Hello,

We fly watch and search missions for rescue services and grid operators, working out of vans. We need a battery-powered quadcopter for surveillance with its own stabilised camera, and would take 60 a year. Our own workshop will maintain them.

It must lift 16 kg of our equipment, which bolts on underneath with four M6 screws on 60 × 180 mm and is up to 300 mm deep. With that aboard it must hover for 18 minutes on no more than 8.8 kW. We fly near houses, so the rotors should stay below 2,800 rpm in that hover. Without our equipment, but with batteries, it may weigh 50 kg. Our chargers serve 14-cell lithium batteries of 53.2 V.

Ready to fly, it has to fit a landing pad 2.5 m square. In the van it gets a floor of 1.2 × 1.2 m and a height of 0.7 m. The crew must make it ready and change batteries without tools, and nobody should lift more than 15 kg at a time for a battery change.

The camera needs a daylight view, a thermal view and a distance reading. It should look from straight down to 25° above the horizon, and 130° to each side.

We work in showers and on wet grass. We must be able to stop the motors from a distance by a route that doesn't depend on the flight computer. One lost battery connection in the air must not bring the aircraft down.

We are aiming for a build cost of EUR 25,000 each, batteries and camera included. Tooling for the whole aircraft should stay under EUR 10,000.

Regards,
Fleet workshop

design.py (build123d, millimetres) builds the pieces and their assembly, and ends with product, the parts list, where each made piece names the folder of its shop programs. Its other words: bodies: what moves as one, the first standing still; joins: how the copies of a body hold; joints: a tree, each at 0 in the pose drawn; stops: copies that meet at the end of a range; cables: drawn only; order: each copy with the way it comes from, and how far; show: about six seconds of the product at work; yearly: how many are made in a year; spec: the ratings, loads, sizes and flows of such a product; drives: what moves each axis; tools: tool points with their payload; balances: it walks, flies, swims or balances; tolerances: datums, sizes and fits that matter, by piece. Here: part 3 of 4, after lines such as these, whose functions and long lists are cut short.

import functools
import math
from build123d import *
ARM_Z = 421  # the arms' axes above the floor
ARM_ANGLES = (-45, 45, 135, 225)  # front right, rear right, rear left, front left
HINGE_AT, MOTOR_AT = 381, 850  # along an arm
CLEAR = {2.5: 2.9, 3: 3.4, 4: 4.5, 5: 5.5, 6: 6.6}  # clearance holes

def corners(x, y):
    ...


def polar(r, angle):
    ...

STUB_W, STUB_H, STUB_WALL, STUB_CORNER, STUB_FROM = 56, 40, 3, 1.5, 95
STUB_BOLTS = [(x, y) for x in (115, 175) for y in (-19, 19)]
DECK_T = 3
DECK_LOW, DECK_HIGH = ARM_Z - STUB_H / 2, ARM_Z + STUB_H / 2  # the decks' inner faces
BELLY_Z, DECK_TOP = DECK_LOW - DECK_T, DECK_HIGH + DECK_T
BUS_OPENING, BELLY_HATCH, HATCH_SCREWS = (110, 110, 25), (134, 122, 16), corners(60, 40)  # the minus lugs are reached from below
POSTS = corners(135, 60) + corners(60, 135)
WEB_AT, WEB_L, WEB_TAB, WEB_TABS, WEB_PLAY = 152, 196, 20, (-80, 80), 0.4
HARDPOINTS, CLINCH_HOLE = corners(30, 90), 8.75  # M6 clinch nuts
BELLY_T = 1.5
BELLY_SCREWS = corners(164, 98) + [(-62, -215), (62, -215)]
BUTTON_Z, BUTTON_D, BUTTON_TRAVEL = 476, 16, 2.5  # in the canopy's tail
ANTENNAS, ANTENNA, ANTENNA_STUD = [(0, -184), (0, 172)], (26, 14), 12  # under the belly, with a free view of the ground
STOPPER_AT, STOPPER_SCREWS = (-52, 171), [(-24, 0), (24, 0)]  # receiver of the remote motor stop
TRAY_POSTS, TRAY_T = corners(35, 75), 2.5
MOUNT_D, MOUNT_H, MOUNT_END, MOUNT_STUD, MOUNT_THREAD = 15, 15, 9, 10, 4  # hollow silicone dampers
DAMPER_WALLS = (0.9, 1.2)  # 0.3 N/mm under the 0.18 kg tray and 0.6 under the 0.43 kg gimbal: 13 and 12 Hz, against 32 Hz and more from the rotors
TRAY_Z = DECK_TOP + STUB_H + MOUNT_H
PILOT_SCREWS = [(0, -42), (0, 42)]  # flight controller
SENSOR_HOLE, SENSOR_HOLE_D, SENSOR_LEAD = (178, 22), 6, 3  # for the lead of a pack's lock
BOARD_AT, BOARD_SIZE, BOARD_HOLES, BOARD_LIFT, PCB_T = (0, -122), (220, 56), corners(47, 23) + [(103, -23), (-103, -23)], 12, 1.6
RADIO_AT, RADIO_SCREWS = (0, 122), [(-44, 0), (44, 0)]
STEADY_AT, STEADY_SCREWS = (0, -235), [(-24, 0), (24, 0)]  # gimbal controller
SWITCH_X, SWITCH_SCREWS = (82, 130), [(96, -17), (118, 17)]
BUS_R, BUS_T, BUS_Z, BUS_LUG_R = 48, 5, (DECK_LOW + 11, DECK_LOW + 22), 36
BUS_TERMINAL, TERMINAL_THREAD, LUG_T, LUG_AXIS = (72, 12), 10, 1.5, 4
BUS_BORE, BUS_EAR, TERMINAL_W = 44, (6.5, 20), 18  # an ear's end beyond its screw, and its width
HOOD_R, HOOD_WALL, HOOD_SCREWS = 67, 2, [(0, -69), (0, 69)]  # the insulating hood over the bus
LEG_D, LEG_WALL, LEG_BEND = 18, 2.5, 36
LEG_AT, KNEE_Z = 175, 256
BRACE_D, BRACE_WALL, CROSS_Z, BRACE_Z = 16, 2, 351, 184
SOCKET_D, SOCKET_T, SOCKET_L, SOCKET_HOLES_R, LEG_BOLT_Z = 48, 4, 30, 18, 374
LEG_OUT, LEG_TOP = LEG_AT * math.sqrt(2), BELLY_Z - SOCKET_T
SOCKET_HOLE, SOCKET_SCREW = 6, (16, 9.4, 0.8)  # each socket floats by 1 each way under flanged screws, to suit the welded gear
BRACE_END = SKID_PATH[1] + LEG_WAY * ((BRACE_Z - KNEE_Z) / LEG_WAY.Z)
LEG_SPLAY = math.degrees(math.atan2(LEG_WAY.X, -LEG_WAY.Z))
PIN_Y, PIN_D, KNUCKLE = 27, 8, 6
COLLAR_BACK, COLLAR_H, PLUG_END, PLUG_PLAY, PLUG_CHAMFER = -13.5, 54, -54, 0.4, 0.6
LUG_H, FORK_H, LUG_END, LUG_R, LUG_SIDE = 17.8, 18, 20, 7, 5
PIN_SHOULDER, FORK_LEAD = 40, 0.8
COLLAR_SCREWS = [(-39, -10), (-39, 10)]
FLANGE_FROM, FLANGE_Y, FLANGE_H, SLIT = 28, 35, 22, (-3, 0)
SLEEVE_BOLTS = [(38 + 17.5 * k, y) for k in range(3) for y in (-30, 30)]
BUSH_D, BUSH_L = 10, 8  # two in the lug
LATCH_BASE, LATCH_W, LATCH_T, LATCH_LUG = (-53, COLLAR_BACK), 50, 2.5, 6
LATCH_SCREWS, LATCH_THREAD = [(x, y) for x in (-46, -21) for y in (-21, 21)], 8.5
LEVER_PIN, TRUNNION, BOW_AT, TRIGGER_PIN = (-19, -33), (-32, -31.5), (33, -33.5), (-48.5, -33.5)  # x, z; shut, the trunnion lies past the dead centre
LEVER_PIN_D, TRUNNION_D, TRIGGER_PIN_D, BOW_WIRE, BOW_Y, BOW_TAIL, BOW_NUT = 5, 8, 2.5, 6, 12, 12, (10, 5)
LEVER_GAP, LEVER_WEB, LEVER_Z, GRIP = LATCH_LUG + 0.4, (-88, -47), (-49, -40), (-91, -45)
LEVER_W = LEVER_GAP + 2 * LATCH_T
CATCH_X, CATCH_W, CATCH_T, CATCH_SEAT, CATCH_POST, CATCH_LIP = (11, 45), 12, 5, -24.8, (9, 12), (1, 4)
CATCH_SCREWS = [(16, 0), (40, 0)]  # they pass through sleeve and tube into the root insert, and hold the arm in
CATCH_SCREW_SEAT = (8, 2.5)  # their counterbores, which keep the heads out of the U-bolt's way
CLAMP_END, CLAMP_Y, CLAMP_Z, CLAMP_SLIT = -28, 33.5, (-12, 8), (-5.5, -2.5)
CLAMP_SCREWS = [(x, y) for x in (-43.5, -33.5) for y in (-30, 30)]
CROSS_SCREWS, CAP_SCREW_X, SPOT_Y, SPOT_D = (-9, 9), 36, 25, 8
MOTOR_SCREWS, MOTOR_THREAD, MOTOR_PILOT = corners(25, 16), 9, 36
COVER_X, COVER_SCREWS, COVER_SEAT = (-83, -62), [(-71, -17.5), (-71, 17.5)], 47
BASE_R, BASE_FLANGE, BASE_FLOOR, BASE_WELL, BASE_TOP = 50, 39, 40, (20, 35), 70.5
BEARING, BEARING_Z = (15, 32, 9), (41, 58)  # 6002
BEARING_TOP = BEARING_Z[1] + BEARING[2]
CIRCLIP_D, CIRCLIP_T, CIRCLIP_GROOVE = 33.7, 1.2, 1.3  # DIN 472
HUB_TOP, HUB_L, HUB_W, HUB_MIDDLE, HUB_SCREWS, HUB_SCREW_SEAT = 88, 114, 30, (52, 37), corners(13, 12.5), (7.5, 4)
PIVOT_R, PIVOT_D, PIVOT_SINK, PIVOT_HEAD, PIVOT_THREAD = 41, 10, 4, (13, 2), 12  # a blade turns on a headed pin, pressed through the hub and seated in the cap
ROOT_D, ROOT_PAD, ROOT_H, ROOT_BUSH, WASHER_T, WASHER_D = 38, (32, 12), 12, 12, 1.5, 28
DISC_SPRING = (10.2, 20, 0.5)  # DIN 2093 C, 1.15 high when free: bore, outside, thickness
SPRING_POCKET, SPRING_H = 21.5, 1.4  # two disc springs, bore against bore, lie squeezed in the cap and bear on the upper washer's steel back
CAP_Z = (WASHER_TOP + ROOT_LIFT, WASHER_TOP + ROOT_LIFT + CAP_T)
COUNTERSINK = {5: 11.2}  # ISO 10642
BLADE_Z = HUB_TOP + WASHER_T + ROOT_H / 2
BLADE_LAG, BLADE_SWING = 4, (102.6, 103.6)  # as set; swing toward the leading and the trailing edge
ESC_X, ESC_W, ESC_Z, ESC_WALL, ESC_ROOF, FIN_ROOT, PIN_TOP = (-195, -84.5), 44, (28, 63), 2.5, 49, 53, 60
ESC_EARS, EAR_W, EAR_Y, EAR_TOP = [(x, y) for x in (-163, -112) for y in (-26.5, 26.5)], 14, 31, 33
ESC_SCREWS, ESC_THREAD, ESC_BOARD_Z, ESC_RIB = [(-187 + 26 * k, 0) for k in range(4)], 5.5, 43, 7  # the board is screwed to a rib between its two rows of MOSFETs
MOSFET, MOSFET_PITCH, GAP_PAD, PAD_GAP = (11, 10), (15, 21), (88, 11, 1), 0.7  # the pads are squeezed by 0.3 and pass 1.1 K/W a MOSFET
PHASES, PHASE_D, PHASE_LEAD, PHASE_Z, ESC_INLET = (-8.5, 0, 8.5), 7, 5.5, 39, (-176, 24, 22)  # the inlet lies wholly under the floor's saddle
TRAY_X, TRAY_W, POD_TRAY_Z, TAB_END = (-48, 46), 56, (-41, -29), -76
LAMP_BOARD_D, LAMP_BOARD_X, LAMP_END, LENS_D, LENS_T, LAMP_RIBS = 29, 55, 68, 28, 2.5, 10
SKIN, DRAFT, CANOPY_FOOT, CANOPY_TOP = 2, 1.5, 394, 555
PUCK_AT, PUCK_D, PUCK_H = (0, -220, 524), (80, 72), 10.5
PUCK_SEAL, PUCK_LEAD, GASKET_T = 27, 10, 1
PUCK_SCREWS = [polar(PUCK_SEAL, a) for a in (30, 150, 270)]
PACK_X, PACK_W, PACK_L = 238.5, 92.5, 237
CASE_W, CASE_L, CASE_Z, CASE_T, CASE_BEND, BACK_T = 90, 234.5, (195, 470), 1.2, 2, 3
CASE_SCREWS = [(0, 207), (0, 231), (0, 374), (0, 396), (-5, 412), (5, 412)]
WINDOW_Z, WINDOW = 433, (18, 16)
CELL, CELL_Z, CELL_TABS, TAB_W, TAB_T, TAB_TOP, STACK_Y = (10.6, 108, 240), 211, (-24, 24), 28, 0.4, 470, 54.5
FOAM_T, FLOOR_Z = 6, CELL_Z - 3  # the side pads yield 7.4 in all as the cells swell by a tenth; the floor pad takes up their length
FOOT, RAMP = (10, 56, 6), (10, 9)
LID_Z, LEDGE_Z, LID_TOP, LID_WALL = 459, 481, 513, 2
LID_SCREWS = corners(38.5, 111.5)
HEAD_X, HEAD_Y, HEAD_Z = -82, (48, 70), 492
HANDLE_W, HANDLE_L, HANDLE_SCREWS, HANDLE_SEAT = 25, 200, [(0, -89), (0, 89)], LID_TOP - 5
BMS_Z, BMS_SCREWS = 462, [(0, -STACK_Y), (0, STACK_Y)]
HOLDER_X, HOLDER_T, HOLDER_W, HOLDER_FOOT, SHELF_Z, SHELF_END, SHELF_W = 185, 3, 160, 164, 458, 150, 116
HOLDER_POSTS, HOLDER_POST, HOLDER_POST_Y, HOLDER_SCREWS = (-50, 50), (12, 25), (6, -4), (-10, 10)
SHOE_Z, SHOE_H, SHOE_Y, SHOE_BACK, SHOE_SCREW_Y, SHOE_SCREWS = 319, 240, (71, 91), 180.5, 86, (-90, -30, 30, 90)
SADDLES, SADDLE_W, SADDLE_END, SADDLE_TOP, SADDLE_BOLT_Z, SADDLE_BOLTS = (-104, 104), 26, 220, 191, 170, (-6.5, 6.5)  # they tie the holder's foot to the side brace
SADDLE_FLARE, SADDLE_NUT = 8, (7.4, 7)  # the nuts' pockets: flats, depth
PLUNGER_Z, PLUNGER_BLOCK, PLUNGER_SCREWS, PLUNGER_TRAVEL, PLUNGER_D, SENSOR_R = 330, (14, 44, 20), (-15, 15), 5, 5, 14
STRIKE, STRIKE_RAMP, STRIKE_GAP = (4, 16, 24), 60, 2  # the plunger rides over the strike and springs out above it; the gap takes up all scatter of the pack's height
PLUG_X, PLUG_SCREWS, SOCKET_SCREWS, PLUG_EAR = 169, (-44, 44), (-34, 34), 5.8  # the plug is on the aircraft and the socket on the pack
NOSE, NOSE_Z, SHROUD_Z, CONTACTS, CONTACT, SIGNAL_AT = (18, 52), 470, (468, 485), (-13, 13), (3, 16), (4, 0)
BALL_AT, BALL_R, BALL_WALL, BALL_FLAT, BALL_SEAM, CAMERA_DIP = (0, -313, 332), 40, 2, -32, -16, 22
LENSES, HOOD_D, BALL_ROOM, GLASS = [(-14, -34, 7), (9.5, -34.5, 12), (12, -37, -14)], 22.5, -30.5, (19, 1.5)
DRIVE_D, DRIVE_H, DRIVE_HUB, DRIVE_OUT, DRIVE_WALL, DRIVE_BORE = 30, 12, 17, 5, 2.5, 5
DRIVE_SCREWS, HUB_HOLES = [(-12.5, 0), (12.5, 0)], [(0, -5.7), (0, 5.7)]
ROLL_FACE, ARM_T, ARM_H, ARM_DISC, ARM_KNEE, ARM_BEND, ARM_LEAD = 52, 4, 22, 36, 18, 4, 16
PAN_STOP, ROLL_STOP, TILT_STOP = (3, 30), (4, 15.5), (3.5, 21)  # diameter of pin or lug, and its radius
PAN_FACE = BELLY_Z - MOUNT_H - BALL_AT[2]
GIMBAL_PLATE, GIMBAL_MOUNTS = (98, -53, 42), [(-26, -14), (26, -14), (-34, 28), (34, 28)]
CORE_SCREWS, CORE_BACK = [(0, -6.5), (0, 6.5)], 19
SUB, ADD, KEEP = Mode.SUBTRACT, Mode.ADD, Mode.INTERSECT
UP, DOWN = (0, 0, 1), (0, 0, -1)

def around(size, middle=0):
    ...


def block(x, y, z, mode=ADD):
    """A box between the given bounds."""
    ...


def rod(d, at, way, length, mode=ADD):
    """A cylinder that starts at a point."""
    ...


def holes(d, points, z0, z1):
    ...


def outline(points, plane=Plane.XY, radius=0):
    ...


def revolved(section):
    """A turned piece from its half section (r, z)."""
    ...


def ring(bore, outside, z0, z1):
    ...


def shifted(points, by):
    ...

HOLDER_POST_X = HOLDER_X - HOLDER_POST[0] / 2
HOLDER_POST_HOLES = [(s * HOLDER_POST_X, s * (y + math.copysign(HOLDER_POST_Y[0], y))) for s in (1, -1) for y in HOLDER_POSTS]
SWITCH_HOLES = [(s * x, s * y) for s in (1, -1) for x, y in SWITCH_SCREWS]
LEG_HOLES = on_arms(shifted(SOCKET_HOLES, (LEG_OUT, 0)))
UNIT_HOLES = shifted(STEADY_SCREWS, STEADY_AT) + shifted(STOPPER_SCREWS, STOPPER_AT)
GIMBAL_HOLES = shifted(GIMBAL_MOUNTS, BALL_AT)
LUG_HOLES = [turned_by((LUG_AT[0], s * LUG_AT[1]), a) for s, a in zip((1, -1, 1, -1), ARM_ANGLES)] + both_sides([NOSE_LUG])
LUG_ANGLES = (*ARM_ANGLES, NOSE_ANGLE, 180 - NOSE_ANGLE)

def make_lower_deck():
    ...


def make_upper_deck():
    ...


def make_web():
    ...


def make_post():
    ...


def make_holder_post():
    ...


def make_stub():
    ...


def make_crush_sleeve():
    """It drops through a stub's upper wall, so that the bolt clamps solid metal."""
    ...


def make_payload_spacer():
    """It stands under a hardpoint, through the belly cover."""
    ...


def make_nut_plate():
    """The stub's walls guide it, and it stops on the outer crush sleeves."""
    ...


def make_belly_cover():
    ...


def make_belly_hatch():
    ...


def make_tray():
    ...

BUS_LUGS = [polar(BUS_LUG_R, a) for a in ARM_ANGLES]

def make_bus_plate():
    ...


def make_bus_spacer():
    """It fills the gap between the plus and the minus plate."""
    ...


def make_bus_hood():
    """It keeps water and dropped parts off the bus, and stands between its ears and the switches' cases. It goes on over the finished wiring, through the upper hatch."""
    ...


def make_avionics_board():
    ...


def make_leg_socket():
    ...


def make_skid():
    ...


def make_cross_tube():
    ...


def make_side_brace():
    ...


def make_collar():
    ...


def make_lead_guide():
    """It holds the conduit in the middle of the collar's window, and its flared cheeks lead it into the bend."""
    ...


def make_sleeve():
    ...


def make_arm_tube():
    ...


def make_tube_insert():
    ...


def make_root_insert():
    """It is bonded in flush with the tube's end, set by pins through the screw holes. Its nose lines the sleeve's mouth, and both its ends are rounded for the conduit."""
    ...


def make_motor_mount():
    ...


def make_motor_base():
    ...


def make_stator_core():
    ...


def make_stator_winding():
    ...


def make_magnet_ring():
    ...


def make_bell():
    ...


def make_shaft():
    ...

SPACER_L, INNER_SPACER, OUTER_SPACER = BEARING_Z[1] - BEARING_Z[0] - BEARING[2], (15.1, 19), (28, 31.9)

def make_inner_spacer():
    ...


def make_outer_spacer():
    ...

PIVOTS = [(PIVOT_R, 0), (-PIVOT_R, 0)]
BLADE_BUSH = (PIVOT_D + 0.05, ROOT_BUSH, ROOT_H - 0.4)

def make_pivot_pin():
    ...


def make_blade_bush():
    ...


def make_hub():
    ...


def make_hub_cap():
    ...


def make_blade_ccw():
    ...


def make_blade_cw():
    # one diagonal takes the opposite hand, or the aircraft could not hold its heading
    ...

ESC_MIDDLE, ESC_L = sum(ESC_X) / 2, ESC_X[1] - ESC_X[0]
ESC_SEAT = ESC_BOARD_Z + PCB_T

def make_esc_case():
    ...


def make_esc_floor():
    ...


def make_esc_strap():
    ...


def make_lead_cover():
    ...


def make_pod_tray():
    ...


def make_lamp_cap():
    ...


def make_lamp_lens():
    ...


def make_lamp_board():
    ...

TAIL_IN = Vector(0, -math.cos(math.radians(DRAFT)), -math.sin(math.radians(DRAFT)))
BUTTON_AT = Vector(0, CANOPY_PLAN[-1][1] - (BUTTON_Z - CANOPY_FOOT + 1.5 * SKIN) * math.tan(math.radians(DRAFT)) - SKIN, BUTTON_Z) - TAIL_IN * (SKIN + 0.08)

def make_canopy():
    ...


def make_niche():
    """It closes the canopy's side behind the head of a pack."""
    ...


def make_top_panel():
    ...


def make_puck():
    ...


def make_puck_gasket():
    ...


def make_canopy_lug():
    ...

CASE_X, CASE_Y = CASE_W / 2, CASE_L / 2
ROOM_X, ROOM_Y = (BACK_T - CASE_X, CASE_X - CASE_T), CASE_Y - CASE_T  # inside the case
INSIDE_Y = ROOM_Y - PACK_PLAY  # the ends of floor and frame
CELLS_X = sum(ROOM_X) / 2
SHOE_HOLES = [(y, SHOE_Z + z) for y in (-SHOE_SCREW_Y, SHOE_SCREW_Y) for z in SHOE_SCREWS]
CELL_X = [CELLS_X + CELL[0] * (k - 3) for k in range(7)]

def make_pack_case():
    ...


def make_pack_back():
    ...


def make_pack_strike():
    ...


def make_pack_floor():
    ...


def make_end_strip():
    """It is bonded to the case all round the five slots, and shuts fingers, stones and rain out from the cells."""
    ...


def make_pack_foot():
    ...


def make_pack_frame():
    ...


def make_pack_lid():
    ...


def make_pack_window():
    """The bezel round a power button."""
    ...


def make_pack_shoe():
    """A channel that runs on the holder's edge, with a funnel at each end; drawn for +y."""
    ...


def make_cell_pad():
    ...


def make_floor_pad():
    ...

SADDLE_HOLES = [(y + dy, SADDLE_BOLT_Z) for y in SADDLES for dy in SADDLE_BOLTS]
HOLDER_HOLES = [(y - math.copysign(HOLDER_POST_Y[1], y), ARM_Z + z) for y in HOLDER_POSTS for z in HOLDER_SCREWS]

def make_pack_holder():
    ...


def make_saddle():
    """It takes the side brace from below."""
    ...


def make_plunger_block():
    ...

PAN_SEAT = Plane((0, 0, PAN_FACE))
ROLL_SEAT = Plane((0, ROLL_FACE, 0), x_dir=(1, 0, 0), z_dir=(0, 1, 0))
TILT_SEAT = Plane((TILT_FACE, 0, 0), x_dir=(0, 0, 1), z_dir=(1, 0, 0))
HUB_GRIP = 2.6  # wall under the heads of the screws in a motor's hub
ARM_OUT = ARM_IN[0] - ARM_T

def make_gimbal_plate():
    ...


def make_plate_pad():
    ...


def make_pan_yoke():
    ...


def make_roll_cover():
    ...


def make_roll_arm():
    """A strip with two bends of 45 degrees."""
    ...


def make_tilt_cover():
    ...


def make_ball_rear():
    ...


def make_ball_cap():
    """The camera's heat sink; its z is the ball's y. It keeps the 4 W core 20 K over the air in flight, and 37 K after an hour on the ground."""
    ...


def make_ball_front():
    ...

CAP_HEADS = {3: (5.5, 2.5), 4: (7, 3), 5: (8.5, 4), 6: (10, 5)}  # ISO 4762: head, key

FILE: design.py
BUTTON_HEADS = {2.5: (4.7, 1.4, 1.5), 3: (5.7, 1.65, 2), 4: (7.6, 2.2, 2.5), 5: (9.5, 2.75, 3), 6: (10.5, 3.3, 4)}  # ISO 7380: head, height, key
SHOULDERS = {5: (4, 8, 9, 4), 8: (6, 11, 13, 5.5)}  # ISO 7379: thread, its length, head, height
LOCK_NUTS = {3: (5.5, 2.4, 4), 4: (7, 3.2, 5), 5: (8, 4.7, 6.2)}  # ISO 10511: flats, thread, height


def headed(section, key, top, deep):
    with BuildPart() as screw:
        add(revolved(section))
        with BuildSketch(Plane.XY.offset(top)):
            RegularPolygon(key / 2, 6, major_radius=False)
        extrude(amount=-deep, mode=SUB)
    return screw.part


def shank(d, length):
    return [(0, -length), (0.39 * d, -length), (d / 2, 0.12 * d - length), (d / 2, 0)]


def cap_screw(d, length):
    head, key = CAP_HEADS[d]
    return headed(shank(d, length) + [(head / 2, 0), (head / 2, 0.9 * d), (head / 2 - 0.1 * d, d), (0, d)], key, d, d / 2)


def button_screw(d, length):
    head, high, key = BUTTON_HEADS[d]
    return headed(shank(d, length) + [(head / 2, 0), (head / 2, 0.15 * high), (0.45 * head, 0.4 * high), (0.21 * head, high), (0, high)], key, high, high / 2)


def flanged_screw(d, length, flange, thick):
    head, high, key = BUTTON_HEADS[d]
    return headed(shank(d, length) + [(flange / 2, 0), (flange / 2, thick), (0.45 * head, thick), (0.21 * head, high), (0, high)], key, high, high / 2)


def tapping_screw(d, length):
    return headed([(0, -length), (0.1 * d, -length), (d / 2, 0.8 * d - length), (d / 2, 0), (0.95 * d, 0), (0.95 * d, 0.45 * d), (0.62 * d, 0.83 * d), (0, 0.83 * d)], 0.6 * d, 0.83 * d, 0.4 * d)


def shoulder_screw(d, length):
    thread, thread_l, head, high = SHOULDERS[d]
    r = d / 2 - 0.01
    return headed([(0, -length - thread_l), (thread / 2 - 0.3, -length - thread_l), (thread / 2, 0.3 - length - thread_l), (thread / 2, -length), (r - 0.2, -length), (r, 0.2 - length), (r, 0),
                   (head / 2, 0), (head / 2, high - 0.3), (head / 2 - 0.3, high), (0, high)], d / 2, high, high * 0.6)


def countersunk_screw(d, length):
    r = COUNTERSINK[d] / 2 - 0.02
    return headed(shank(d, length)[:-1] + [(d / 2, d / 2 - r), (r, 0), (0, 0)], 0.6 * d, 0, 0.4 * d)


def hexagon(flats, bore, z0, z1):
    with BuildPart() as part:
        with BuildSketch(Plane.XY.offset(z0)):
            RegularPolygon(flats / 2, 6, major_radius=False)
            Circle(bore / 2, mode=SUB)
        extrude(amount=z1 - z0)
    return part.part


def lock_nut(d):
    flats, thread, high = LOCK_NUTS[d]
    return hexagon(flats, d, 0, thread) + revolved([(d / 2, thread), (0.47 * flats, thread), (0.4 * flats, high), (d / 2, high)])


def disc_spring():
    """Drawn at its fitted height, hanging from the edge of its bore."""
    (bore, outside, thick), high = DISC_SPRING, SPRING_H / 2
    return revolved([(bore / 2, 0), (bore / 2, -thick), (outside / 2, -high), (outside / 2, thick - high)])

def circlip():
    with BuildPart() as clip:
        with BuildSketch():
            Circle(CIRCLIP_D / 2)
            with Locations((0, -0.6)):
                Circle(CIRCLIP_D / 2 - 2.6, mode=SUB)
            with Locations((0, -CIRCLIP_D / 2)):
                Rectangle(6.6, 10, mode=SUB)
        extrude(amount=CIRCLIP_T)
    return clip.part


def damper(wall):
    """A hollow ball between a stud and a nut."""
    r, neck, top = MOUNT_D / 2, MOUNT_END / 2, MOUNT_H - MOUNT_THREAD
    with BuildPart() as mount:
        with BuildSketch(Plane.XZ):
            with BuildLine():
                Polyline((neck, 1), (neck, 0), (2, 0), (2, -MOUNT_STUD), (0, -MOUNT_STUD), (0, 1 + wall), (neck, 1 + wall))
                ThreePointArc((neck, 1 + wall), (r - wall, (1 + top) / 2), (neck, top - wall))
                Polyline((neck, top - wall), (1, top - wall), (1, top), (2, top), (2, MOUNT_H), (neck, MOUNT_H), (neck, top))
                ThreePointArc((neck, top), (r, (1 + top) / 2), (neck, 1))
            make_face()
        revolve(axis=Axis.Z)
    return mount.part


def antenna():
    r, high = ANTENNA[0] / 2, ANTENNA[1]
    return revolved([(0, -high), (r - 4, -high), (r - 1, 3 - high), (r, 0), (ANTENNA_STUD / 2, 0), (ANTENNA_STUD / 2, 10), (0, 10)])


def plate_xz(points, circles, y0, y1, mode=ADD):
    """A flat part of the latch, between two planes of y; circles are (x, z), diameter."""
    with BuildSketch(Plane.XZ.offset(-y0)) as face:
        add(outline(points))
        for at, d in circles:
            with Locations(at):
                Circle(d / 2)
    return extrude(face.sketch, y1 - y0, dir=(0, 1, 0), mode=mode)


def cross_pin(d, at, length, mode=ADD):
    rod(d, (at[0], -length / 2, at[1]), (0, 1, 0), length, mode)


LATCH_UNDER = -STUB_H / 2 - LATCH_T


def latch_base():
    (x, z), (start, end) = LEVER_PIN, LATCH_BASE
    with BuildPart() as base:
        with BuildSketch(Plane.XY.offset(LATCH_UNDER)):
            with Locations(((start + end) / 2, 0)):
                RectangleRounded(end - start, LATCH_W, 4)
        extrude(amount=LATCH_T)
        plate_xz([(2 * x - end - 5, LATCH_UNDER), (end, LATCH_UNDER), (end, -COLLAR_H / 2), (end - 0.2, z), (2 * x - end + 0.2, z)], [(LEVER_PIN, 2 * (end - x - 0.1))], *around(LATCH_LUG))
        plate_xz([(start, LATCH_UNDER), (start, -29.5), (-49.3, -29.5), (-47, -27.2), (-47, -26.7), (-50.3, -26.7), (-50.3, LATCH_UNDER)], [], *around(LATCH_LUG))  # the trigger's tooth
        cross_pin(LEVER_PIN_D, LEVER_PIN, LEVER_W + 1)
        holes(CLEAR[4], LATCH_SCREWS, LATCH_UNDER, 0)
    return base.part


def latch_lever():
    (x, z), (low, high) = LEVER_PIN, LEVER_Z
    cheek = [(x, z + 4.5), (-29, -25.5), (-34, LATCH_UNDER), (-38, LATCH_UNDER), (-40, -29.5), (TRIGGER_PIN[0], -30.5), (TRIGGER_PIN[0], -36.5), (-43, -38), (-43, high), (LEVER_WEB[0], high), (LEVER_WEB[0], low), (-38, low), (-27, -39), (x, z - 4.5)]
    with BuildPart() as lever:
        for s in (1, -1):
            plate_xz(cheek, [(LEVER_PIN, 9.4), (TRIGGER_PIN, 6.4)], *sorted((s * LEVER_GAP / 2, s * LEVER_W / 2)))
        block(LEVER_WEB, around(LEVER_GAP), (low, low + LATCH_T))
        cross_pin(TRIGGER_PIN_D, TRIGGER_PIN, LEVER_W + 1)
        cross_pin(LEVER_PIN_D + 0.06, LEVER_PIN, LEVER_W, SUB)
        cross_pin(TRUNNION_D + 0.06, TRUNNION, LEVER_W, SUB)
    return lever.part


def latch_grip():
    with BuildPart() as grip:
        block(GRIP, around(LEVER_W + 4), (LEVER_Z[0] - 1.5, LEVER_Z[1] + 1.5))
        fillet(grip.edges(), 1.2)
        block((LEVER_WEB[0], GRIP[1]), around(LEVER_W), LEVER_Z, SUB)
        block((GRIP[1] - 5, GRIP[1]), around(LEVER_GAP), (LEVER_Z[0] - 2, 0), SUB)
    return grip.part


def latch_trigger():
    """A sprung pawl on the lever hooks over the base's tooth; the thumb draws its tab toward the grip."""
    pawl = [(-48.5, -36), (-48.5, -31), (-46.3, -30), (-46.3, -26.4), (-49.8, -26.4), (-49.8, -26), (-47, -23.2), (-43, -23.2), (-42.5, -32), (-38, -35), (-35, -42), (-29, -50), (-29, -52), (-33, -52), (-38.5, -43), (-41.5, -37.5)]
    with BuildPart() as trigger:
        plate_xz(pawl, [(TRIGGER_PIN, 5.6)], *around(LATCH_LUG))
        cross_pin(TRIGGER_PIN_D + 0.06, TRIGGER_PIN, LEVER_W, SUB)
    return trigger.part


def latch_bow():
    """The U-bolt with its trunnion and four nuts, along x from the trunnion. The nuts are set for a pull of 2.8 kN, which 70 N on the grip takes over the centre."""
    length, half = math.dist(TRUNNION, BOW_AT), TRUNNION_D / 2
    with BuildPart() as bow:
        with BuildLine() as path:
            FilletPolyline((-BOW_TAIL, -BOW_Y), (length, -BOW_Y), (length, BOW_Y), (-BOW_TAIL, BOW_Y), radius=BOW_WIRE)
        with BuildSketch(Plane.YZ.offset(-BOW_TAIL)):
            with Locations((-BOW_Y, 0)):
                Circle(BOW_WIRE / 2)
        sweep(path=path.wire())
        cross_pin(TRUNNION_D, (0, 0), LEVER_W + 1)
        for s in (1, -1):
            block(around(TRUNNION_D + 0.4), (s * (LEVER_W / 2 + 0.2), s * (BOW_Y + 5)), around(BOW_NUT[0]))
            with BuildSketch(Plane.YZ.offset(-half - BOW_NUT[1])):
                with Locations((s * BOW_Y, 0)):
                    RegularPolygon(BOW_NUT[0] / 2, 6, major_radius=False, rotation=30)
            extrude(amount=TRUNNION_D + 2 * BOW_NUT[1])
    return bow.part


def latch_catch():
    (x, z), r, under = BOW_AT, BOW_WIRE / 2, CATCH_SEAT - CATCH_T
    lip, foot = x + CATCH_LIP[0], z - r - CATCH_LIP[1]
    with BuildPart() as catch:
        block(CATCH_X, around(CATCH_W), (under, CATCH_SEAT))
        plate_xz([(x - r - CATCH_POST[0], under), (x - r, under), (x - r, z - r), (lip, z - r), (lip, z - r - 1.5), (x - 1.5, foot), (x - r - CATCH_POST[0] + 2, foot), (x - r - CATCH_POST[0], z)], [], *around(CATCH_POST[1]))
        holes(CLEAR[4], CATCH_SCREWS, under, CATCH_SEAT)
        holes(CATCH_SCREW_SEAT[0], CATCH_SCREWS, under, under + CATCH_SCREW_SEAT[1])
    return catch.part


def standoff():
    with BuildPart() as part:
        add(hexagon(5.5, 3, 0, BOARD_LIFT))
        rod(3, (0, 0, 2), DOWN, 8)
    return part.part


def cased_unit(size, screws, ear):
    """An electronics unit with two screwed ears and two rows of sockets."""
    length, width, high = size
    with BuildPart() as unit:
        block(around(length), around(width), (0, high))
        fillet(unit.edges().filter_by(Axis.Z), 3)
        for x, y in screws:
            rod(10, (x, y, 0), UP, ear)
        holes(CLEAR[3], screws, 0, ear)
        with Locations((0, 0, high)), GridLocations(14, width - 12, 3, 2):
            Box(10, 5, 6, mode=SUB)
    return unit.part


def pack_switch():
    with BuildPart() as switch:
        block(SWITCH_X, around(50), (0, 33))
        for s, top in zip((-1, 1), BUS_Z):  # insulated terminals for the two bus plates
            block((BUS_TERMINAL[0] - 8, SWITCH_X[0]), around(TERMINAL_W, s * BUS_TERMINAL[1]), (0, top - DECK_LOW))
            holes(6, [(BUS_TERMINAL[0], s * BUS_TERMINAL[1])], top - DECK_LOW - TERMINAL_THREAD, top - DECK_LOW)
        for y in range(-20, 21, 8):
            block((SWITCH_X[0] + 3, SWITCH_X[1] - 3), around(2, y), (33, 38))
        holes(4, SWITCH_SCREWS, 0, 9)
    return switch.part


def cable_lug():
    with BuildPart() as lug:
        block((-5.5, 16), around(11), (0, LUG_T))
        rod(2 * LUG_AXIS, (13, 0, LUG_AXIS), (1, 0, 0), 14)
        holes(5.3, [(0, 0)], 0, 2)
    return lug.part


def safety_button():
    with BuildPart() as button:
        add(revolved([(0, 3), (6.1, 3), (6.1, -2), (9, -2), (9, 0), (BUTTON_D / 2, 0), (BUTTON_D / 2, 15), (7, 15), (7, 26), (0, 26)]))
        for x, y in corners(4, 2.2):  # two contacts
            block(around(0.5, x), around(2.8, y), (26, 33))
    return button.part


def receiver():
    with BuildPart() as unit:
        block(around(34), around(34), (0, 3))
        block(around(25), around(25), (3, 7))  # the patch looks up
    return unit.part


def esc_board():
    with BuildPart() as board:
        with BuildSketch(Plane.XY.offset(ESC_BOARD_Z)):
            with Locations((ESC_MIDDLE, 0)):
                RectangleRounded(ESC_L - 8, ESC_W - 8, 5)
        extrude(amount=PCB_T)
        with Locations((ESC_MIDDLE, 0, ESC_SEAT)), GridLocations(*MOSFET_PITCH, 6, 2):
            Box(*MOSFET, ESC_ROOF - PAD_GAP - ESC_SEAT, align=(Align.CENTER, Align.CENTER, Align.MIN))  # twelve MOSFETs
        for x, y in shifted(corners(15, 10.5), (-149, 0)):
            rod(11, (x, y, ESC_BOARD_Z - 5), (1, 0, 0), 24)  # link capacitors
        holes(CLEAR[3], ESC_SCREWS, ESC_BOARD_Z, ESC_SEAT)
    return board.part


def gap_pad():
    """Drawn at its free thickness."""
    with BuildPart() as pad:
        Box(*GAP_PAD, align=(Align.CENTER, Align.CENTER, Align.MAX))
    return pad.part


def grommet(lead, hole, wall):
    return ring(lead + 0.1, hole + 1, -wall - 0.8, 0.8) - ring(hole, hole + 2, -wall, 0)


def pouch_cell():
    with BuildPart() as cell:
        block(around(CELL[0]), around(CELL[1]), (0, CELL[2]))
        chamfer(cell.edges().filter_by(Axis.Z), 1.5)
        for y in CELL_TABS:
            block(around(TAB_T), around(TAB_W, y), (CELL[2], TAB_TOP - CELL_Z))
    return cell.part


def management_board():
    """The cells' tabs rise through its slots and lie against copper bars, which link them in series; each is laser-welded along its top edge."""
    top, (inner, outer) = TAB_TOP - BMS_Z, [STACK_Y + y for y in CELL_TABS]
    with BuildPart() as board:
        block(around(76, CELLS_X), around(200), (0, 2))
        with Locations(*[(x, s * y, 1) for x in CELL_X for s in (1, -1) for y in (inner, outer)]):
            Box(TAB_T + 1, TAB_W + 1, 2, mode=SUB)
        with Locations(*[((a + b) / 2, s * (outer if k % 2 else inner), 2) for k, (a, b) in enumerate(zip(CELL_X, CELL_X[1:])) for s in (1, -1)]):
            Box(CELL[0] - TAB_T, TAB_W, top - 2, align=(Align.CENTER, Align.CENTER, Align.MIN))
            with Locations((0, 0, 2)):
                Box(CELL[0] - TAB_T - 4, TAB_W, top, align=(Align.CENTER, Align.CENTER, Align.MIN), mode=SUB)
        block((CELL_X[-1] + TAB_T / 2, CELL_X[-1] + 3), around(2 * inner + TAB_W), (2, top))  # the bridge between the two stacks
        for s in (1, -1):
            block((CELL_X[0] - 4, CELL_X[0] - TAB_T / 2), around(TAB_W, s * outer), (2, top))  # the ends of the string
        with Locations((3, 0, 4)), GridLocations(13, 14, 4, 2):
            Box(10, 11, 4)
        holes(CLEAR[3], BMS_SCREWS, 0, 2)
    return board.part


def pack_button():
    with BuildPart() as button:
        block(around(WINDOW[0] - 5.4), around(WINDOW[1] - 5.4), (0, 1.6))
    return button.part


def strap_handle():
    """The strap lies flat; a hand draws it out of its caps into a loop."""
    with BuildPart() as handle:
        block(around(HANDLE_W - 3), around(HANDLE_L - 10), (LID_TOP + 3, LID_TOP + 6))
        for x, y in HANDLE_SCREWS:
            block(around(HANDLE_W), around(22, y), (LID_TOP, LID_TOP + 9))
        holes(4, HANDLE_SCREWS, LID_TOP, LID_TOP + 8)
    return handle.part


def pack_socket():
    """On the pack: its contacts lie deep in slots that no finger enters. The signal way lies to one side and keys it."""
    with BuildPart() as socket:
        block(around(NOSE[0]), around(NOSE[1]), (NOSE_Z, HEAD_Z))
        chamfer(socket.edges().group_by(Axis.Z)[0], 1.5)
        block(around(16), around(80), (HEAD_Z - 3, HEAD_Z))
        for y in CONTACTS:
            block(around(CONTACT[0] + 0.8), around(CONTACT[1] + 0.8, y), (NOSE_Z, SHROUD_Z[1]), SUB)
        holes(5.8, [SIGNAL_AT], NOSE_Z, NOSE_Z + 9)
        holes(CLEAR[3], [(0, y) for y in SOCKET_SCREWS], NOSE_Z, HEAD_Z)
    return socket.part


def pack_plug():
    """On the aircraft: two blades and the signal pins stand in a shroud with a funnel. It floats by 0.8 each way on its shoulder screws."""
    floor, rim = SHROUD_Z
    with BuildPart() as plug:
        block(around(NOSE[0] + 8), around(NOSE[1] + 8), (SHELF_Z, rim))
        block(around(NOSE[0] + 0.6), around(NOSE[1] + 0.6), (floor, rim), SUB)
        chamfer(plug.faces().sort_by(Axis.Z)[-1].inner_wires()[0].edges(), 2.5)
        block(around(14), around(100), (SHELF_Z, SHELF_Z + PLUG_EAR))
        for y in CONTACTS:
            block(around(CONTACT[0]), around(CONTACT[1], y), (floor, rim - 4))
        rod(5, (*SIGNAL_AT, floor), UP, 8)  # the shortest pins, which part first and switch the pack off
        holes(CLEAR[6], [(0, y) for y in PLUG_SCREWS], SHELF_Z, rim)
    return plug.part


def plunger_body():
    with BuildPart() as body:
        add(hexagon(13, PLUNGER_D + 0.06, 0, 6))
        add(revolved([(2.53, -17), (4.4, -17), (5, -16.4), (5, 0), (2.53, 0)]))
        rod(4, (4, 0, 3.5), (1, 0, 0), SENSOR_R - 4)  # the sensor, which is on while the pin is right out
    return body.part


def plunger_pin():
    return revolved([(0, -22), (2.1, -22), (2.5, -21.6), (2.5, 6.3), (6.5, 6.3), (6.8, 13), (10.5, 18), (10.5, 21), (7, 25), (0, 26.3)])


def drive_case():
    with BuildPart() as case:
        add(revolved([(5.05, 0), (DRIVE_D / 2, 0), (DRIVE_D / 2, DRIVE_H), (7.1, DRIVE_H), (7.1, DRIVE_H - 2), (5.05, DRIVE_H - 2)]))
        holes(2.5, DRIVE_SCREWS, 0, 5)
    return case.part


def drive_hub():
    with BuildPart() as hub:
        r = DRIVE_BORE / 2
        add(revolved([(r, -DRIVE_OUT), (DRIVE_HUB / 2, -DRIVE_OUT), (DRIVE_HUB / 2, -0.05), (5, -0.05), (5, DRIVE_H - 1.95), (7, DRIVE_H - 1.95), (7, DRIVE_H - 0.3), (r, DRIVE_H - 0.3)]))
        holes(2.5, HUB_HOLES, -DRIVE_OUT, -0.05)
    return hub.part


def camera_core():
    with BuildPart() as core:
        block((-9, 23), (-16, CORE_BACK), around(30))
        block((-15, 18), (-22, -16), around(34))
        for x, y, z in LENSES:
            rod(15, (x, -16, z), (0, -1, 0), 11)
            rod(11, (x, -16, z), (0, -1, 0), -y - 19)
        for x, z in CORE_SCREWS:
            rod(2.5, (x, CORE_BACK, z), (0, -1, 0), 5, SUB)
    return core.part


def disc(d, thick):
    return revolved([(0, 0), (d / 2, 0), (d / 2, thick), (0, thick)])


# ================================================================ Places
def seat(at, way=UP):
    """A screw's place: its head bears at a point and looks the given way."""
    return Plane(at, z_dir=way).location


def seats(points, z, way=UP):
    return [seat((x, y, z), way) for x, y in points]


def placed(frames, piece, places=(Location(),)):
    return [frame * place * piece for frame in frames for place in places]


BODY = [Location()]
SIDES = [Rot(0, 0, 0), Rot(0, 0, 180)]
ARMS = [Pos(0, 0, ARM_Z) * Rot(0, 0, a) for a in ARM_ANGLES]
HINGES = [arm * Pos(HINGE_AT, 0, 0) for arm in ARMS]
PODS = [arm * Pos(MOTOR_AT, 0, 0) for arm in ARMS]
HUBS = [pod * Rot(0, 0, 90) for pod in PODS]
LAMPS = [pod * Plane((0, 0, 0), x_dir=DOWN, z_dir=(1, 0, 0)).location for pod in PODS]
ROOTS = [hub * Rot(0, 0, turn) * Pos(PIVOT_R, 0, BLADE_Z) * Rot(0, 0, lag) for hub in HUBS for turn, lag in ((0, BLADE_LAG), (180, -BLADE_LAG))]
HANDS = (1, -1, 1, -1)  # 1: anticlockwise from above
PACKS = [side * Pos(PACK_X, 0, 0) for side in SIDES]
PLUNGERS = [side * Plane((HOLDER_X - PLUNGER_BLOCK[0], 0, PLUNGER_Z), x_dir=UP, z_dir=(-1, 0, 0)).location for side in SIDES]
PUCK = Pos(*PUCK_AT) * Pos(0, 0, 0.8 * GASKET_T)  # its gasket is squeezed by a fifth
GIMBAL = Pos(*BALL_AT)
CAMERA = GIMBAL * Rot(CAMERA_DIP, 0, 0)
DRIVE_CASES = [GIMBAL * PAN_SEAT.location, GIMBAL * ROLL_SEAT.location, CAMERA * TILT_SEAT.location]
DRIVE_HUBS = [DRIVE_CASES[0] * Rot(0, 0, 90), *DRIVE_CASES[1:]]
BUSES = [Pos(0, 0, BUS_Z[0] + BUS_T) * Rot(180, 0, 0), Pos(0, 0, BUS_Z[1])]  # the lugs of one face the belly's hatch, those of the other the upper hatch
TERMINALS = [Pos(s * BUS_TERMINAL[0], s * k * BUS_TERMINAL[1], z + BUS_T) for k, z in zip((-1, 1), BUS_Z) for s in (1, -1)]
CANOPY_LUGS = [Pos(*at, DECK_LOW) * Rot(0, 0, a) for at, a in zip(LUG_HOLES, LUG_ANGLES)]
STOP = Plane(BUTTON_AT, x_dir=(1, 0, 0), z_dir=TAIL_IN).location
BOW = Pos(TRUNNION[0], 0, TRUNNION[1]) * Rot(0, math.degrees(math.atan2(TRUNNION[1] - BOW_AT[1], BOW_AT[0] - TRUNNION[0])), 0)
X, Y = Vector(1, 0, 0), Vector(0, 1, 0)
WINDOWS = [Plane((0, s * INSIDE_Y, WINDOW_Z), x_dir=X, z_dir=Y * s).location for s in (1, -1)]

if __name__ == "__main__":
    post, lens, glass = make_post(), make_lamp_lens(), disc(*GLASS)
    m4_nut, m4x10, m4x8 = lock_nut(4), button_screw(4, 10), button_screw(4, 8)
    assembly = Compound(children=[
        Pos(0, 0, BELLY_Z) * make_lower_deck(),  # Lower deck-1
        Pos(0, 0, DECK_HIGH) * make_upper_deck(),  # Upper deck-1
        *placed([Rot(0, 0, 90 * k) for k in range(4)], make_web(), [Plane.YZ.offset(WEB_AT - DECK_T / 2).location * Pos(0, ARM_Z - WEB_PLAY / 2, 0)]),  # Web
        *placed(BODY, post, seats(POSTS, DECK_LOW) + seats(TRAY_POSTS, DECK_TOP)),  # Post
        *placed(SIDES, make_holder_post(), [Pos(HOLDER_POST_X, y, ARM_Z) * Rot(180 * (y < 0), 0, 0) for y in HOLDER_POSTS]),  # Holder post
        *placed(BODY, button_screw(4, 12), seats(POSTS + HOLDER_POST_HOLES, BELLY_Z, DOWN) + seats(POSTS + HOLDER_POST_HOLES, DECK_TOP) + seats(TRAY_POSTS, DECK_HIGH, DOWN)),  # Post screw, thread lock
        *placed(BODY, revolved([(3, -0.9), (4.37, -0.9), (4.37, 0), (5.5, 0), (5.5, 4), (3, 4)]), seats(HARDPOINTS, DECK_LOW)),  # Hardpoint
        *placed(BODY, make_payload_spacer(), seats(HARDPOINTS, BELLY_Z, DOWN)),  # Payload spacer
        *placed(ARMS, make_stub()),  # Stub
        *placed(ARMS, make_crush_sleeve(), seats(STUB_BOLTS, STUB_WALL - STUB_H / 2)),  # Crush sleeve
        *placed(ARMS, button_screw(5, 55), seats(STUB_BOLTS, BELLY_Z - ARM_Z, DOWN)),  # Stub bolt
        *placed(ARMS, lock_nut(5), seats(STUB_BOLTS, DECK_TOP - ARM_Z)),  # Stub nut
        *placed(ARMS, make_nut_plate(), [Pos(LEG_OUT, 0, STUB_WALL - STUB_H / 2)]),  # Nut plate
        *placed(BODY, make_leg_socket(), [Pos(*polar(LEG_OUT, a), LEG_TOP) for a in ARM_ANGLES]),  # Leg socket
        *placed(BODY, flanged_screw(4, *SOCKET_SCREW), seats(LEG_HOLES, LEG_TOP, DOWN)),  # Socket screw, thread lock
        *placed(SIDES, make_skid()),  # Skid
        *placed(SIDES, make_cross_tube(), [Pos(0, -LEG_AT, CROSS_Z)]),  # Cross tube
        *placed(SIDES, make_side_brace(), [Pos(BRACE_END.X, 0, BRACE_Z) * Rot(0, -LEG_SPLAY, 0) * Rot(0, 0, 90)]),  # Side brace
        *placed(SIDES, button_screw(4, 25), [seat((LEG_AT + LEG_D / 2, y, LEG_BOLT_Z), X) for y in (-LEG_AT, LEG_AT)]),  # Leg bolt
        *placed(SIDES, m4_nut, [seat((LEG_AT - LEG_D / 2, y, LEG_BOLT_Z), -X) for y in (-LEG_AT, LEG_AT)]),  # Leg nut
        Pos(0, 0, BELLY_Z - BELLY_T) * make_belly_cover(),  # Belly cover-1
        *placed(BODY, button_screw(3, 6), seats(BELLY_SCREWS, BELLY_Z - BELLY_T, DOWN)),  # Belly screw
        Pos(0, 0, BELLY_Z - 2 * BELLY_T) * make_belly_hatch(),  # Belly hatch-1
        *placed(BODY, button_screw(3, 6), seats(HATCH_SCREWS, BELLY_Z - 2 * BELLY_T, DOWN)),  # Hatch screw
        *placed(SIDES, pack_switch(), [Pos(0, 0, DECK_LOW)]),  # Pack switch
        *placed(BODY, m4x10, seats(SWITCH_HOLES, BELLY_Z, DOWN)),  # Switch screw
        *placed(BUSES, make_bus_plate()),  # Bus plate
        *placed(TERMINALS, ring(6.1, 11.8, 0, 1.6)),  # Bus washer
        *placed(TERMINALS, button_screw(6, 16), [Pos(0, 0, 1.6)]),  # Bus screw
        *placed(BUSES, cable_lug(), [Rot(0, 0, a) * Pos(BUS_LUG_R, 0, BUS_T) for a in ARM_ANGLES]),  # Cable lug
        *placed(BUSES, ring(5.1, 9.2, 0, 1.2), seats(BUS_LUGS, BUS_T + LUG_T)),  # Lug washer
        *placed(BUSES, button_screw(5, 8), seats(BUS_LUGS, BUS_T + LUG_T + 1.2)),  # Lug screw
        Pos(0, 0, BUS_Z[0] + BUS_T) * make_bus_spacer(),  # Bus spacer-1
        Pos(0, 0, DECK_LOW) * make_bus_hood(),  # Bus hood-1
        *placed(BODY, tapping_screw(2.9, 9.5), seats(HOOD_SCREWS, BELLY_Z, DOWN)),  # Hood screw
        STOP * safety_button(),  # Safety button-1
        STOP * Pos(0, 0, -2.3) * disc(12, 5.3 - BUTTON_TRAVEL),  # Button cap-1
        STOP * Pos(0, 0, SKIN + 0.08) * hexagon(18, BUTTON_D, 0, 3),  # Button nut-1
        *placed(BODY, antenna(), seats(ANTENNAS, BELLY_Z)),  # Link antenna
        *placed(BODY, hexagon(15, ANTENNA_STUD, 0, 3), seats(ANTENNAS, DECK_LOW)),  # Antenna nut
        *placed(BODY, damper(DAMPER_WALLS[0]), seats(TRAY_POSTS, TRAY_Z - MOUNT_H)),  # Tray damper
        *placed(BODY, damper(DAMPER_WALLS[1]), seats(GIMBAL_HOLES, BELLY_Z, DOWN)),  # Camera damper
        Pos(0, 0, TRAY_Z) * make_tray(),  # Tray-1
        *placed(BODY, button_screw(4, 6), seats(TRAY_POSTS, TRAY_Z + TRAY_T)),  # Tray screw
        Pos(0, 0, TRAY_Z + TRAY_T) * cased_unit((48, 76, 22), PILOT_SCREWS, 3),  # Flight controller-1
        *placed(BODY, button_screw(3, 10), seats(PILOT_SCREWS, TRAY_Z + TRAY_T + 3)),  # Controller screw
        *placed(BODY, lock_nut(3), seats(PILOT_SCREWS, TRAY_Z, DOWN)),  # Controller nut
        Pos(*RADIO_AT, DECK_TOP) * cased_unit((80, 44, 18), RADIO_SCREWS, 3),  # Radio-1
        Pos(*STEADY_AT, DECK_LOW) * cased_unit((40, 40, 12), STEADY_SCREWS, 3),  # Gimbal controller-1
        Pos(*STOPPER_AT, DECK_LOW) * cased_unit((40, 26, 14), STOPPER_SCREWS, 3),  # Remote stop receiver-1
        *placed(BODY, button_screw(3, 6), seats(shifted(RADIO_SCREWS, RADIO_AT), DECK_TOP + 3) + seats(UNIT_HOLES, DECK_LOW + 3)),  # Unit screw
        *placed(BODY, standoff(), seats(shifted(BOARD_HOLES, BOARD_AT), DECK_TOP)),  # Standoff
        Pos(*BOARD_AT, DECK_TOP + BOARD_LIFT) * make_avionics_board(),  # Avionics board-1
        *placed(BODY, button_screw(3, 6), seats(shifted(BOARD_HOLES, BOARD_AT), DECK_TOP + BOARD_LIFT + PCB_T)),  # Board screw
        *placed(SIDES, make_pack_holder()),  # Pack holder
        *placed(SIDES, button_screw(5, 12), [seat((HOLDER_X + HOLDER_T, y, z), X) for y, z in HOLDER_HOLES]),  # Holder screw, thread lock
        *placed(SIDES, make_saddle(), [Pos(0, y, 0) for y in SADDLES]),  # Brace saddle
        *placed(SIDES, button_screw(4, 35), [seat((HOLDER_X, y, z), -X) for y, z in SADDLE_HOLES]),  # Saddle bolt
        *placed(SIDES, m4_nut, [Plane.YZ.offset(SADDLE_END - SADDLE_NUT[1]).location * Pos(y, z) for y, z in SADDLE_HOLES]),  # Saddle nut
        *placed(SIDES, pack_plug(), [Pos(PLUG_X, 0, 0)]),  # Pack plug
        *placed(SIDES, shoulder_screw(5, 6), seats([(PLUG_X, y) for y in PLUG_SCREWS], SHELF_Z + 6)),  # Shelf screw
        *placed(SIDES, m4_nut, seats([(PLUG_X, y) for y in PLUG_SCREWS], SHELF_Z - HOLDER_T, DOWN)),  # Shelf nut
        *placed(SIDES, make_plunger_block(), [Pos(HOLDER_X - PLUNGER_BLOCK[0] / 2, 0, PLUNGER_Z)]),  # Plunger block
        *placed(SIDES, button_screw(4, 12), [seat((HOLDER_X + HOLDER_T, y, PLUNGER_Z), X) for y in PLUNGER_SCREWS]),  # Block screw, thread lock
        *placed(PLUNGERS, plunger_body()),  # Plunger body
        *placed(PLUNGERS, plunger_pin()),  # Plunger pin
        *placed(SIDES, grommet(SENSOR_LEAD, SENSOR_HOLE_D, DECK_T), [Pos(*SENSOR_HOLE, DECK_LOW)]),  # Sensor grommet
        Pos(0, 0, 0) * make_canopy(),  # Canopy-1
        Pos(0, 0, 0) * make_top_panel(),  # Top panel-1
        *placed(SIDES, make_niche()),  # Side niche
        *placed(CANOPY_LUGS, make_canopy_lug()),  # Canopy lug
        *placed(BODY, ring(4, 5, -6, 0), seats(LUG_HOLES, DECK_LOW, DOWN)),  # Lug insert
        *placed(BODY, m4x8, seats(LUG_HOLES, BELLY_Z, DOWN)),  # Canopy screw
        Pos(*PUCK_AT) * make_puck_gasket(),  # Puck gasket-1
        PUCK * make_puck(),  # Antenna puck-1
        PUCK * Pos(0, 0, PUCK_H - 9) * receiver(),  # Satellite receiver-1
        *placed(BODY, tapping_screw(2.9, 9.5), seats(shifted(PUCK_SCREWS, PUCK_AT), PUCK_AT[2] - SKIN, DOWN)),  # Puck screw
        *placed(HINGES, make_collar()),  # Hinge collar
        *placed(HINGES, make_lead_guide()),  # Lead guide
        *placed(HINGES, cap_screw(4, 10), seats(COLLAR_SCREWS, STUB_H / 2)),  # Collar screw, thread lock
        *placed(HINGES, shoulder_screw(PIN_D, PIN_SHOULDER), [seat((0, PIN_Y, -COLLAR_H / 2), DOWN)]),  # Hinge pin
        *placed(HINGES, cap_screw(5, 16), [seat((0, -PIN_Y, -COLLAR_H / 2), DOWN)]),  # Fork screw
        *placed(HINGES, make_sleeve()),  # Hinge sleeve
        *placed(HINGES, ring(PIN_D + 0.02, BUSH_D + 0.04, *around(BUSH_L)), [Pos(0, PIN_Y, s * (LUG_H - BUSH_L - 0.4) / 2) for s in (1, -1)]),  # Hinge bush
        *placed(HINGES, cap_screw(4, 30), seats(SLEEVE_BOLTS, FLANGE_H / 2)),  # Sleeve bolt
        *placed(HINGES, m4_nut, [Pos(x, y, -FLANGE_H / 2) * Rot(180, 0, 0) for x, y in SLEEVE_BOLTS]),  # Sleeve nut

        *placed(HINGES, latch_base()),  # Latch base
        *placed(HINGES, button_screw(4, 12), seats(LATCH_SCREWS, LATCH_UNDER, DOWN)),  # Latch screw, thread lock
        *placed(HINGES, latch_lever()),  # Latch lever
        *placed(HINGES, latch_grip()),  # Lever grip
        *placed(HINGES, latch_trigger()),  # Latch trigger
        *placed(HINGES, latch_bow(), [BOW]),  # Latch U-bolt
        *placed(HINGES, latch_catch()),  # Latch catch
        *placed(HINGES, button_screw(4, 12), seats(CATCH_SCREWS, CATCH_SEAT - CATCH_T + CATCH_SCREW_SEAT[1], DOWN)),  # Catch screw, thread lock
        *placed(PODS, make_arm_tube()),  # Arm tube
        *placed(LAMPS, make_tube_insert()),  # Tube insert
        *placed(HINGES, make_root_insert(), [Plane((0, 0, 0), x_dir=DOWN, z_dir=X).location]),  # Root insert
        *placed(PODS, make_motor_mount()),  # Motor mount
        *placed(PODS, cap_screw(3, 20), seats(CLAMP_SCREWS, CLAMP_Z[1])),  # Clamp screw
        *placed(PODS, cap_screw(4, 10), [seat((x, s * SPOT_Y, 0), Y * s) for s in (1, -1) for x in CROSS_SCREWS]),  # Cross screw
        *placed(PODS, make_pod_tray()),  # Pod tray
        *placed(PODS, button_screw(4, 16), seats([(x, 0) for x in CROSS_SCREWS], POD_TRAY_Z[1] - 2, DOWN)),  # Pod tray screw
        *placed(LAMPS, make_lamp_cap()),  # Lamp cap
        *placed(PODS, tapping_screw(2.9, 9.5), [seat((CAP_SCREW_X, s * SPOT_Y, 0), Y * s) for s in (1, -1)]),  # Lamp screw
        *placed(LAMPS, make_lamp_board(), [Pos(0, 0, LAMP_BOARD_X)]),  # Lamp board
        *placed(LAMPS[:2], lens, [Pos(0, 0, LAMP_END - LENS_T)]),  # Smoked lens
        *placed(LAMPS[2:], lens, [Pos(0, 0, LAMP_END - LENS_T)]),  # Red lens
        *placed(PODS, make_esc_case()),  # ESC case
        *placed(PODS, grommet(PHASE_LEAD, PHASE_D, ESC_WALL), [seat((ESC_X[1], y, PHASE_Z), X) for y in PHASES]),  # Phase grommet
        *placed(PODS, esc_board()),  # ESC board
        *placed(PODS, gap_pad(), [Pos(ESC_MIDDLE, s * MOSFET_PITCH[1] / 2, ESC_ROOF) for s in (1, -1)]),  # Thermal pad
        *placed(PODS, button_screw(3, 6), seats(ESC_SCREWS, ESC_BOARD_Z, DOWN)),  # ESC board screw
        *placed(PODS, make_esc_floor()),  # ESC floor
        *placed(PODS, make_esc_strap()),  # ESC strap
        *placed(PODS, tapping_screw(2.9, 16), seats(ESC_EARS, EAR_TOP)),  # Strap screw
        *placed(PODS, make_lead_cover()),  # Lead cover
        *placed(PODS, cap_screw(3, 20), seats(COVER_SCREWS, COVER_SEAT)),  # Cover screw
        *placed(PODS, make_motor_base()),  # Motor base
        *placed(PODS, cap_screw(5, 12), seats(MOTOR_SCREWS, BASE_FLOOR)),  # Motor screw, thread lock
        *placed(PODS, make_stator_core()),  # Stator core
        *placed(PODS, make_stator_winding()),  # Stator winding
        *placed(PODS, ring(21, BEARING[1], 0, BEARING[2]), [Pos(0, 0, z) for z in BEARING_Z]),  # Bearing outer ring
        *placed(PODS, ring(BEARING[0], 20.4, 0, BEARING[2]), [Pos(0, 0, z) for z in BEARING_Z]),  # Bearing inner ring
        *placed(PODS, make_outer_spacer(), [Pos(0, 0, BEARING_Z[1] - SPACER_L)]),  # Outer spacer
        *placed(PODS, make_inner_spacer(), [Pos(0, 0, BEARING_Z[1] - SPACER_L)]),  # Inner spacer
        *placed(PODS, circlip(), [Pos(0, 0, BEARING_TOP)]),  # Circlip
        *placed(HUBS, make_shaft()),  # Rotor shaft
        *placed(PODS, ring(6.4, 18, BEARING_Z[0] - 1.6, BEARING_Z[0])),  # Retainer
        *placed(PODS, button_screw(6, 12), [seat((0, 0, BEARING_Z[0] - 1.6), DOWN)]),  # Retainer screw, thread lock
        *placed(HUBS, make_bell()),  # Bell
        *placed(HUBS, make_magnet_ring()),  # Magnet ring
        *placed(HUBS, make_hub()),  # Propeller hub
        *placed(HUBS, make_hub_cap()),  # Hub cap
        *placed(HUBS, cap_screw(4, 12), seats(HUB_SCREWS, HUB_TOP - HUB_SCREW_SEAT[1])),  # Hub screw, thread lock
        *placed(HUBS, make_pivot_pin(), seats(PIVOTS, 0)),  # Pivot pin
        *placed(HUBS, countersunk_screw(5, 14), seats(PIVOTS, CAP_Z[1])),  # Pivot screw, thread lock
        *placed(ROOTS, ring(10.5, WASHER_D, 0, WASHER_T), [Pos(0, 0, -ROOT_H / 2 - WASHER_T), Pos(0, 0, ROOT_H / 2)]),  # Blade washer
        *placed(ROOTS, disc_spring(), [Pos(0, 0, ROOT_H / 2 + WASHER_T + SPRING_H / 2) * Rot(turn, 0, 0) for turn in (0, 180)]),  # Disc spring
        *placed(ROOTS, make_blade_bush(), [Pos(0, 0, -BLADE_BUSH[2] / 2)]),  # Blade bush
        *placed(ROOTS[0:2] + ROOTS[4:6], make_blade_ccw()),  # Propeller blade CCW
        *placed(ROOTS[2:4] + ROOTS[6:8], make_blade_cw()),  # Propeller blade CW
        *placed(PACKS, make_pack_case()),  # Pack case
        *placed(PACKS, make_pack_back(), [Plane.YZ.offset(-CASE_X).location]),  # Pack back
        *placed(PACKS, make_pack_strike(), [Pos(-CASE_X - STRIKE[0] / 2, 0, PLUNGER_Z - PLUNGER_D / 2 - STRIKE_GAP)]),  # Pack strike
        *placed(PACKS, make_end_strip(), [side * Plane.XZ.offset(-ROOM_Y).location for side in SIDES]),  # End strip
        *placed(PACKS, make_pack_floor()),  # Pack floor
        *placed(PACKS, make_pack_foot(), [Pos(ROOM_X[1] - 5, 0, CASE_Z[0] - FOOT[2])]),  # Pack foot
        *placed(PACKS, make_floor_pad(), [Pos(CELLS_X, 0, FLOOR_Z)]),  # Floor pad
        *placed(PACKS, pouch_cell(), [Pos(x, s * STACK_Y, CELL_Z) for s in (1, -1) for x in CELL_X]),  # Pouch cell
        *placed(PACKS, make_cell_pad(), [Plane.YZ.offset(x).location * Pos(0, CELL_Z + CELL[2] / 2, 0) for x in (CELL_X[0] - CELL[0] / 2 - FOAM_T, CELL_X[-1] + CELL[0] / 2)]),  # Cell pad
        *placed(PACKS, make_pack_frame()),  # Pack frame
        *placed(PACKS, tapping_screw(2.2, 6.5), [seat((x, s * CASE_Y, z), Y * s) for s in (1, -1) for x, z in CASE_SCREWS]),  # Case screw
        *placed(PACKS, make_pack_window(), WINDOWS),  # Pack window
        *placed(PACKS, pack_button(), WINDOWS),  # Pack button
        *placed(PACKS, management_board(), [Pos(0, 0, BMS_Z)]),  # Battery management board
        *placed(PACKS, tapping_screw(2.9, 9.5), seats(BMS_SCREWS, BMS_Z + 2)),  # Pack board screw
        *placed(PACKS, make_pack_lid()),  # Pack lid
        *placed(PACKS, tapping_screw(2.9, 16), seats(LID_SCREWS, LEDGE_Z)),  # Lid screw
        *placed(PACKS, strap_handle()),  # Pack handle
        *placed(PACKS, button_screw(4, 12), seats(HANDLE_SCREWS, HANDLE_SEAT, DOWN)),  # Handle screw
        *placed(SIDES, pack_socket(), [Pos(PLUG_X, 0, 0)]),  # Pack socket
        *placed(SIDES, tapping_screw(2.9, 9.5), seats([(PLUG_X, y) for y in SOCKET_SCREWS], HEAD_Z - 3, DOWN)),  # Plug screw
        *placed(PACKS, make_pack_shoe(), [Pos(0, 0, SHOE_Z) * Rot(turn, 0, 0) for turn in (180, 0)]),  # Pack shoe
        *placed(SIDES, button_screw(3, 16), [seat((SHOE_BACK, y, z), -X) for y, z in SHOE_HOLES]),  # Shoe screw
        *placed(BODY, m4_nut, seats(GIMBAL_HOLES, DECK_LOW)),  # Mount nut
        *placed(BODY, button_screw(4, 6), seats(GIMBAL_HOLES, BELLY_Z - MOUNT_H - DRIVE_WALL, DOWN)),  # Mount screw, thread lock
        GIMBAL * Pos(0, 0, PAN_FACE - DRIVE_WALL) * make_gimbal_plate(),  # Gimbal plate-1
        GIMBAL * Pos(0, GIMBAL_PLATE[1] + 10, PAN_FACE) * make_plate_pad(),  # Plate pad-1
        *placed(DRIVE_CASES, drive_case()),  # Gimbal motor case
        *placed(DRIVE_HUBS, drive_hub()),  # Gimbal motor hub
        *placed(DRIVE_CASES, button_screw(2.5, 6), seats(DRIVE_SCREWS, -DRIVE_WALL, DOWN)),  # Drive screw
        *placed(DRIVE_HUBS[:1], button_screw(2.5, 6), seats(HUB_HOLES, -DRIVE_OUT - HUB_GRIP, DOWN)),  # Drive hub screw
        *placed(DRIVE_HUBS[1:], button_screw(2.5, 8), seats(HUB_HOLES, -DRIVE_OUT - ARM_T, DOWN)),  # Arm screw
        GIMBAL * Pos(0, -PAN_STOP[1], PAN_FACE) * cap_screw(PAN_STOP[0], 8),  # Pan stop screw-1
        GIMBAL * make_pan_yoke(),  # Pan yoke-1
        DRIVE_CASES[1] * Pos(0, 0, DRIVE_H + 4) * make_roll_cover(),  # Roll cover-1
        GIMBAL * make_roll_arm(),  # Roll arm-1
        GIMBAL * Plane((ARM_OUT, 0, 0), x_dir=UP, z_dir=-X).location * make_tilt_cover(),  # Tilt cover-1
        CAMERA * make_ball_rear(),  # Ball rear shell-1
        CAMERA * Rot(-90, 0, 0) * make_ball_cap(),  # Ball heat sink cap-1
        CAMERA * make_ball_front(),  # Ball front shell-1
        CAMERA * camera_core(),  # Camera core-1
        *placed([CAMERA], button_screw(2.5, 6), [seat((x, CORE_BACK + HUB_GRIP, z), Y) for x, z in CORE_SCREWS]),  # Core screw
        CAMERA * seat(LENSES[0], Y) * glass,  # Thermal window-1
        *placed([CAMERA], glass, [seat(at, Y) for at in LENSES[1:]]),  # Camera window
    ])


# ================================================================ The product
def of(name, *numbers):
    return [f"{name}-{n}" for n in numbers]


def nth(name, unit=0, per=1):
    """The copies of a piece that belong to one arm or pack."""
    return of(name, *range(unit * per + 1, unit * per + per + 1))


def every(name, count):
    return nth(name, 0, count)


def gather(unit, counts):
    return [copy for name, per in counts.items() for copy in nth(name, unit, per)]


def spot(frame, point):
    return [round(v, 3) for v in (frame * Pos(*point)).position]


def way(frame, direction):
    return [round(v, 5) for v in (frame * Pos(*Vector(direction).normalized())).position - frame.position]


def made(folder, material, finish):
    return {"folder": folder, "material": material, "finish": finish}
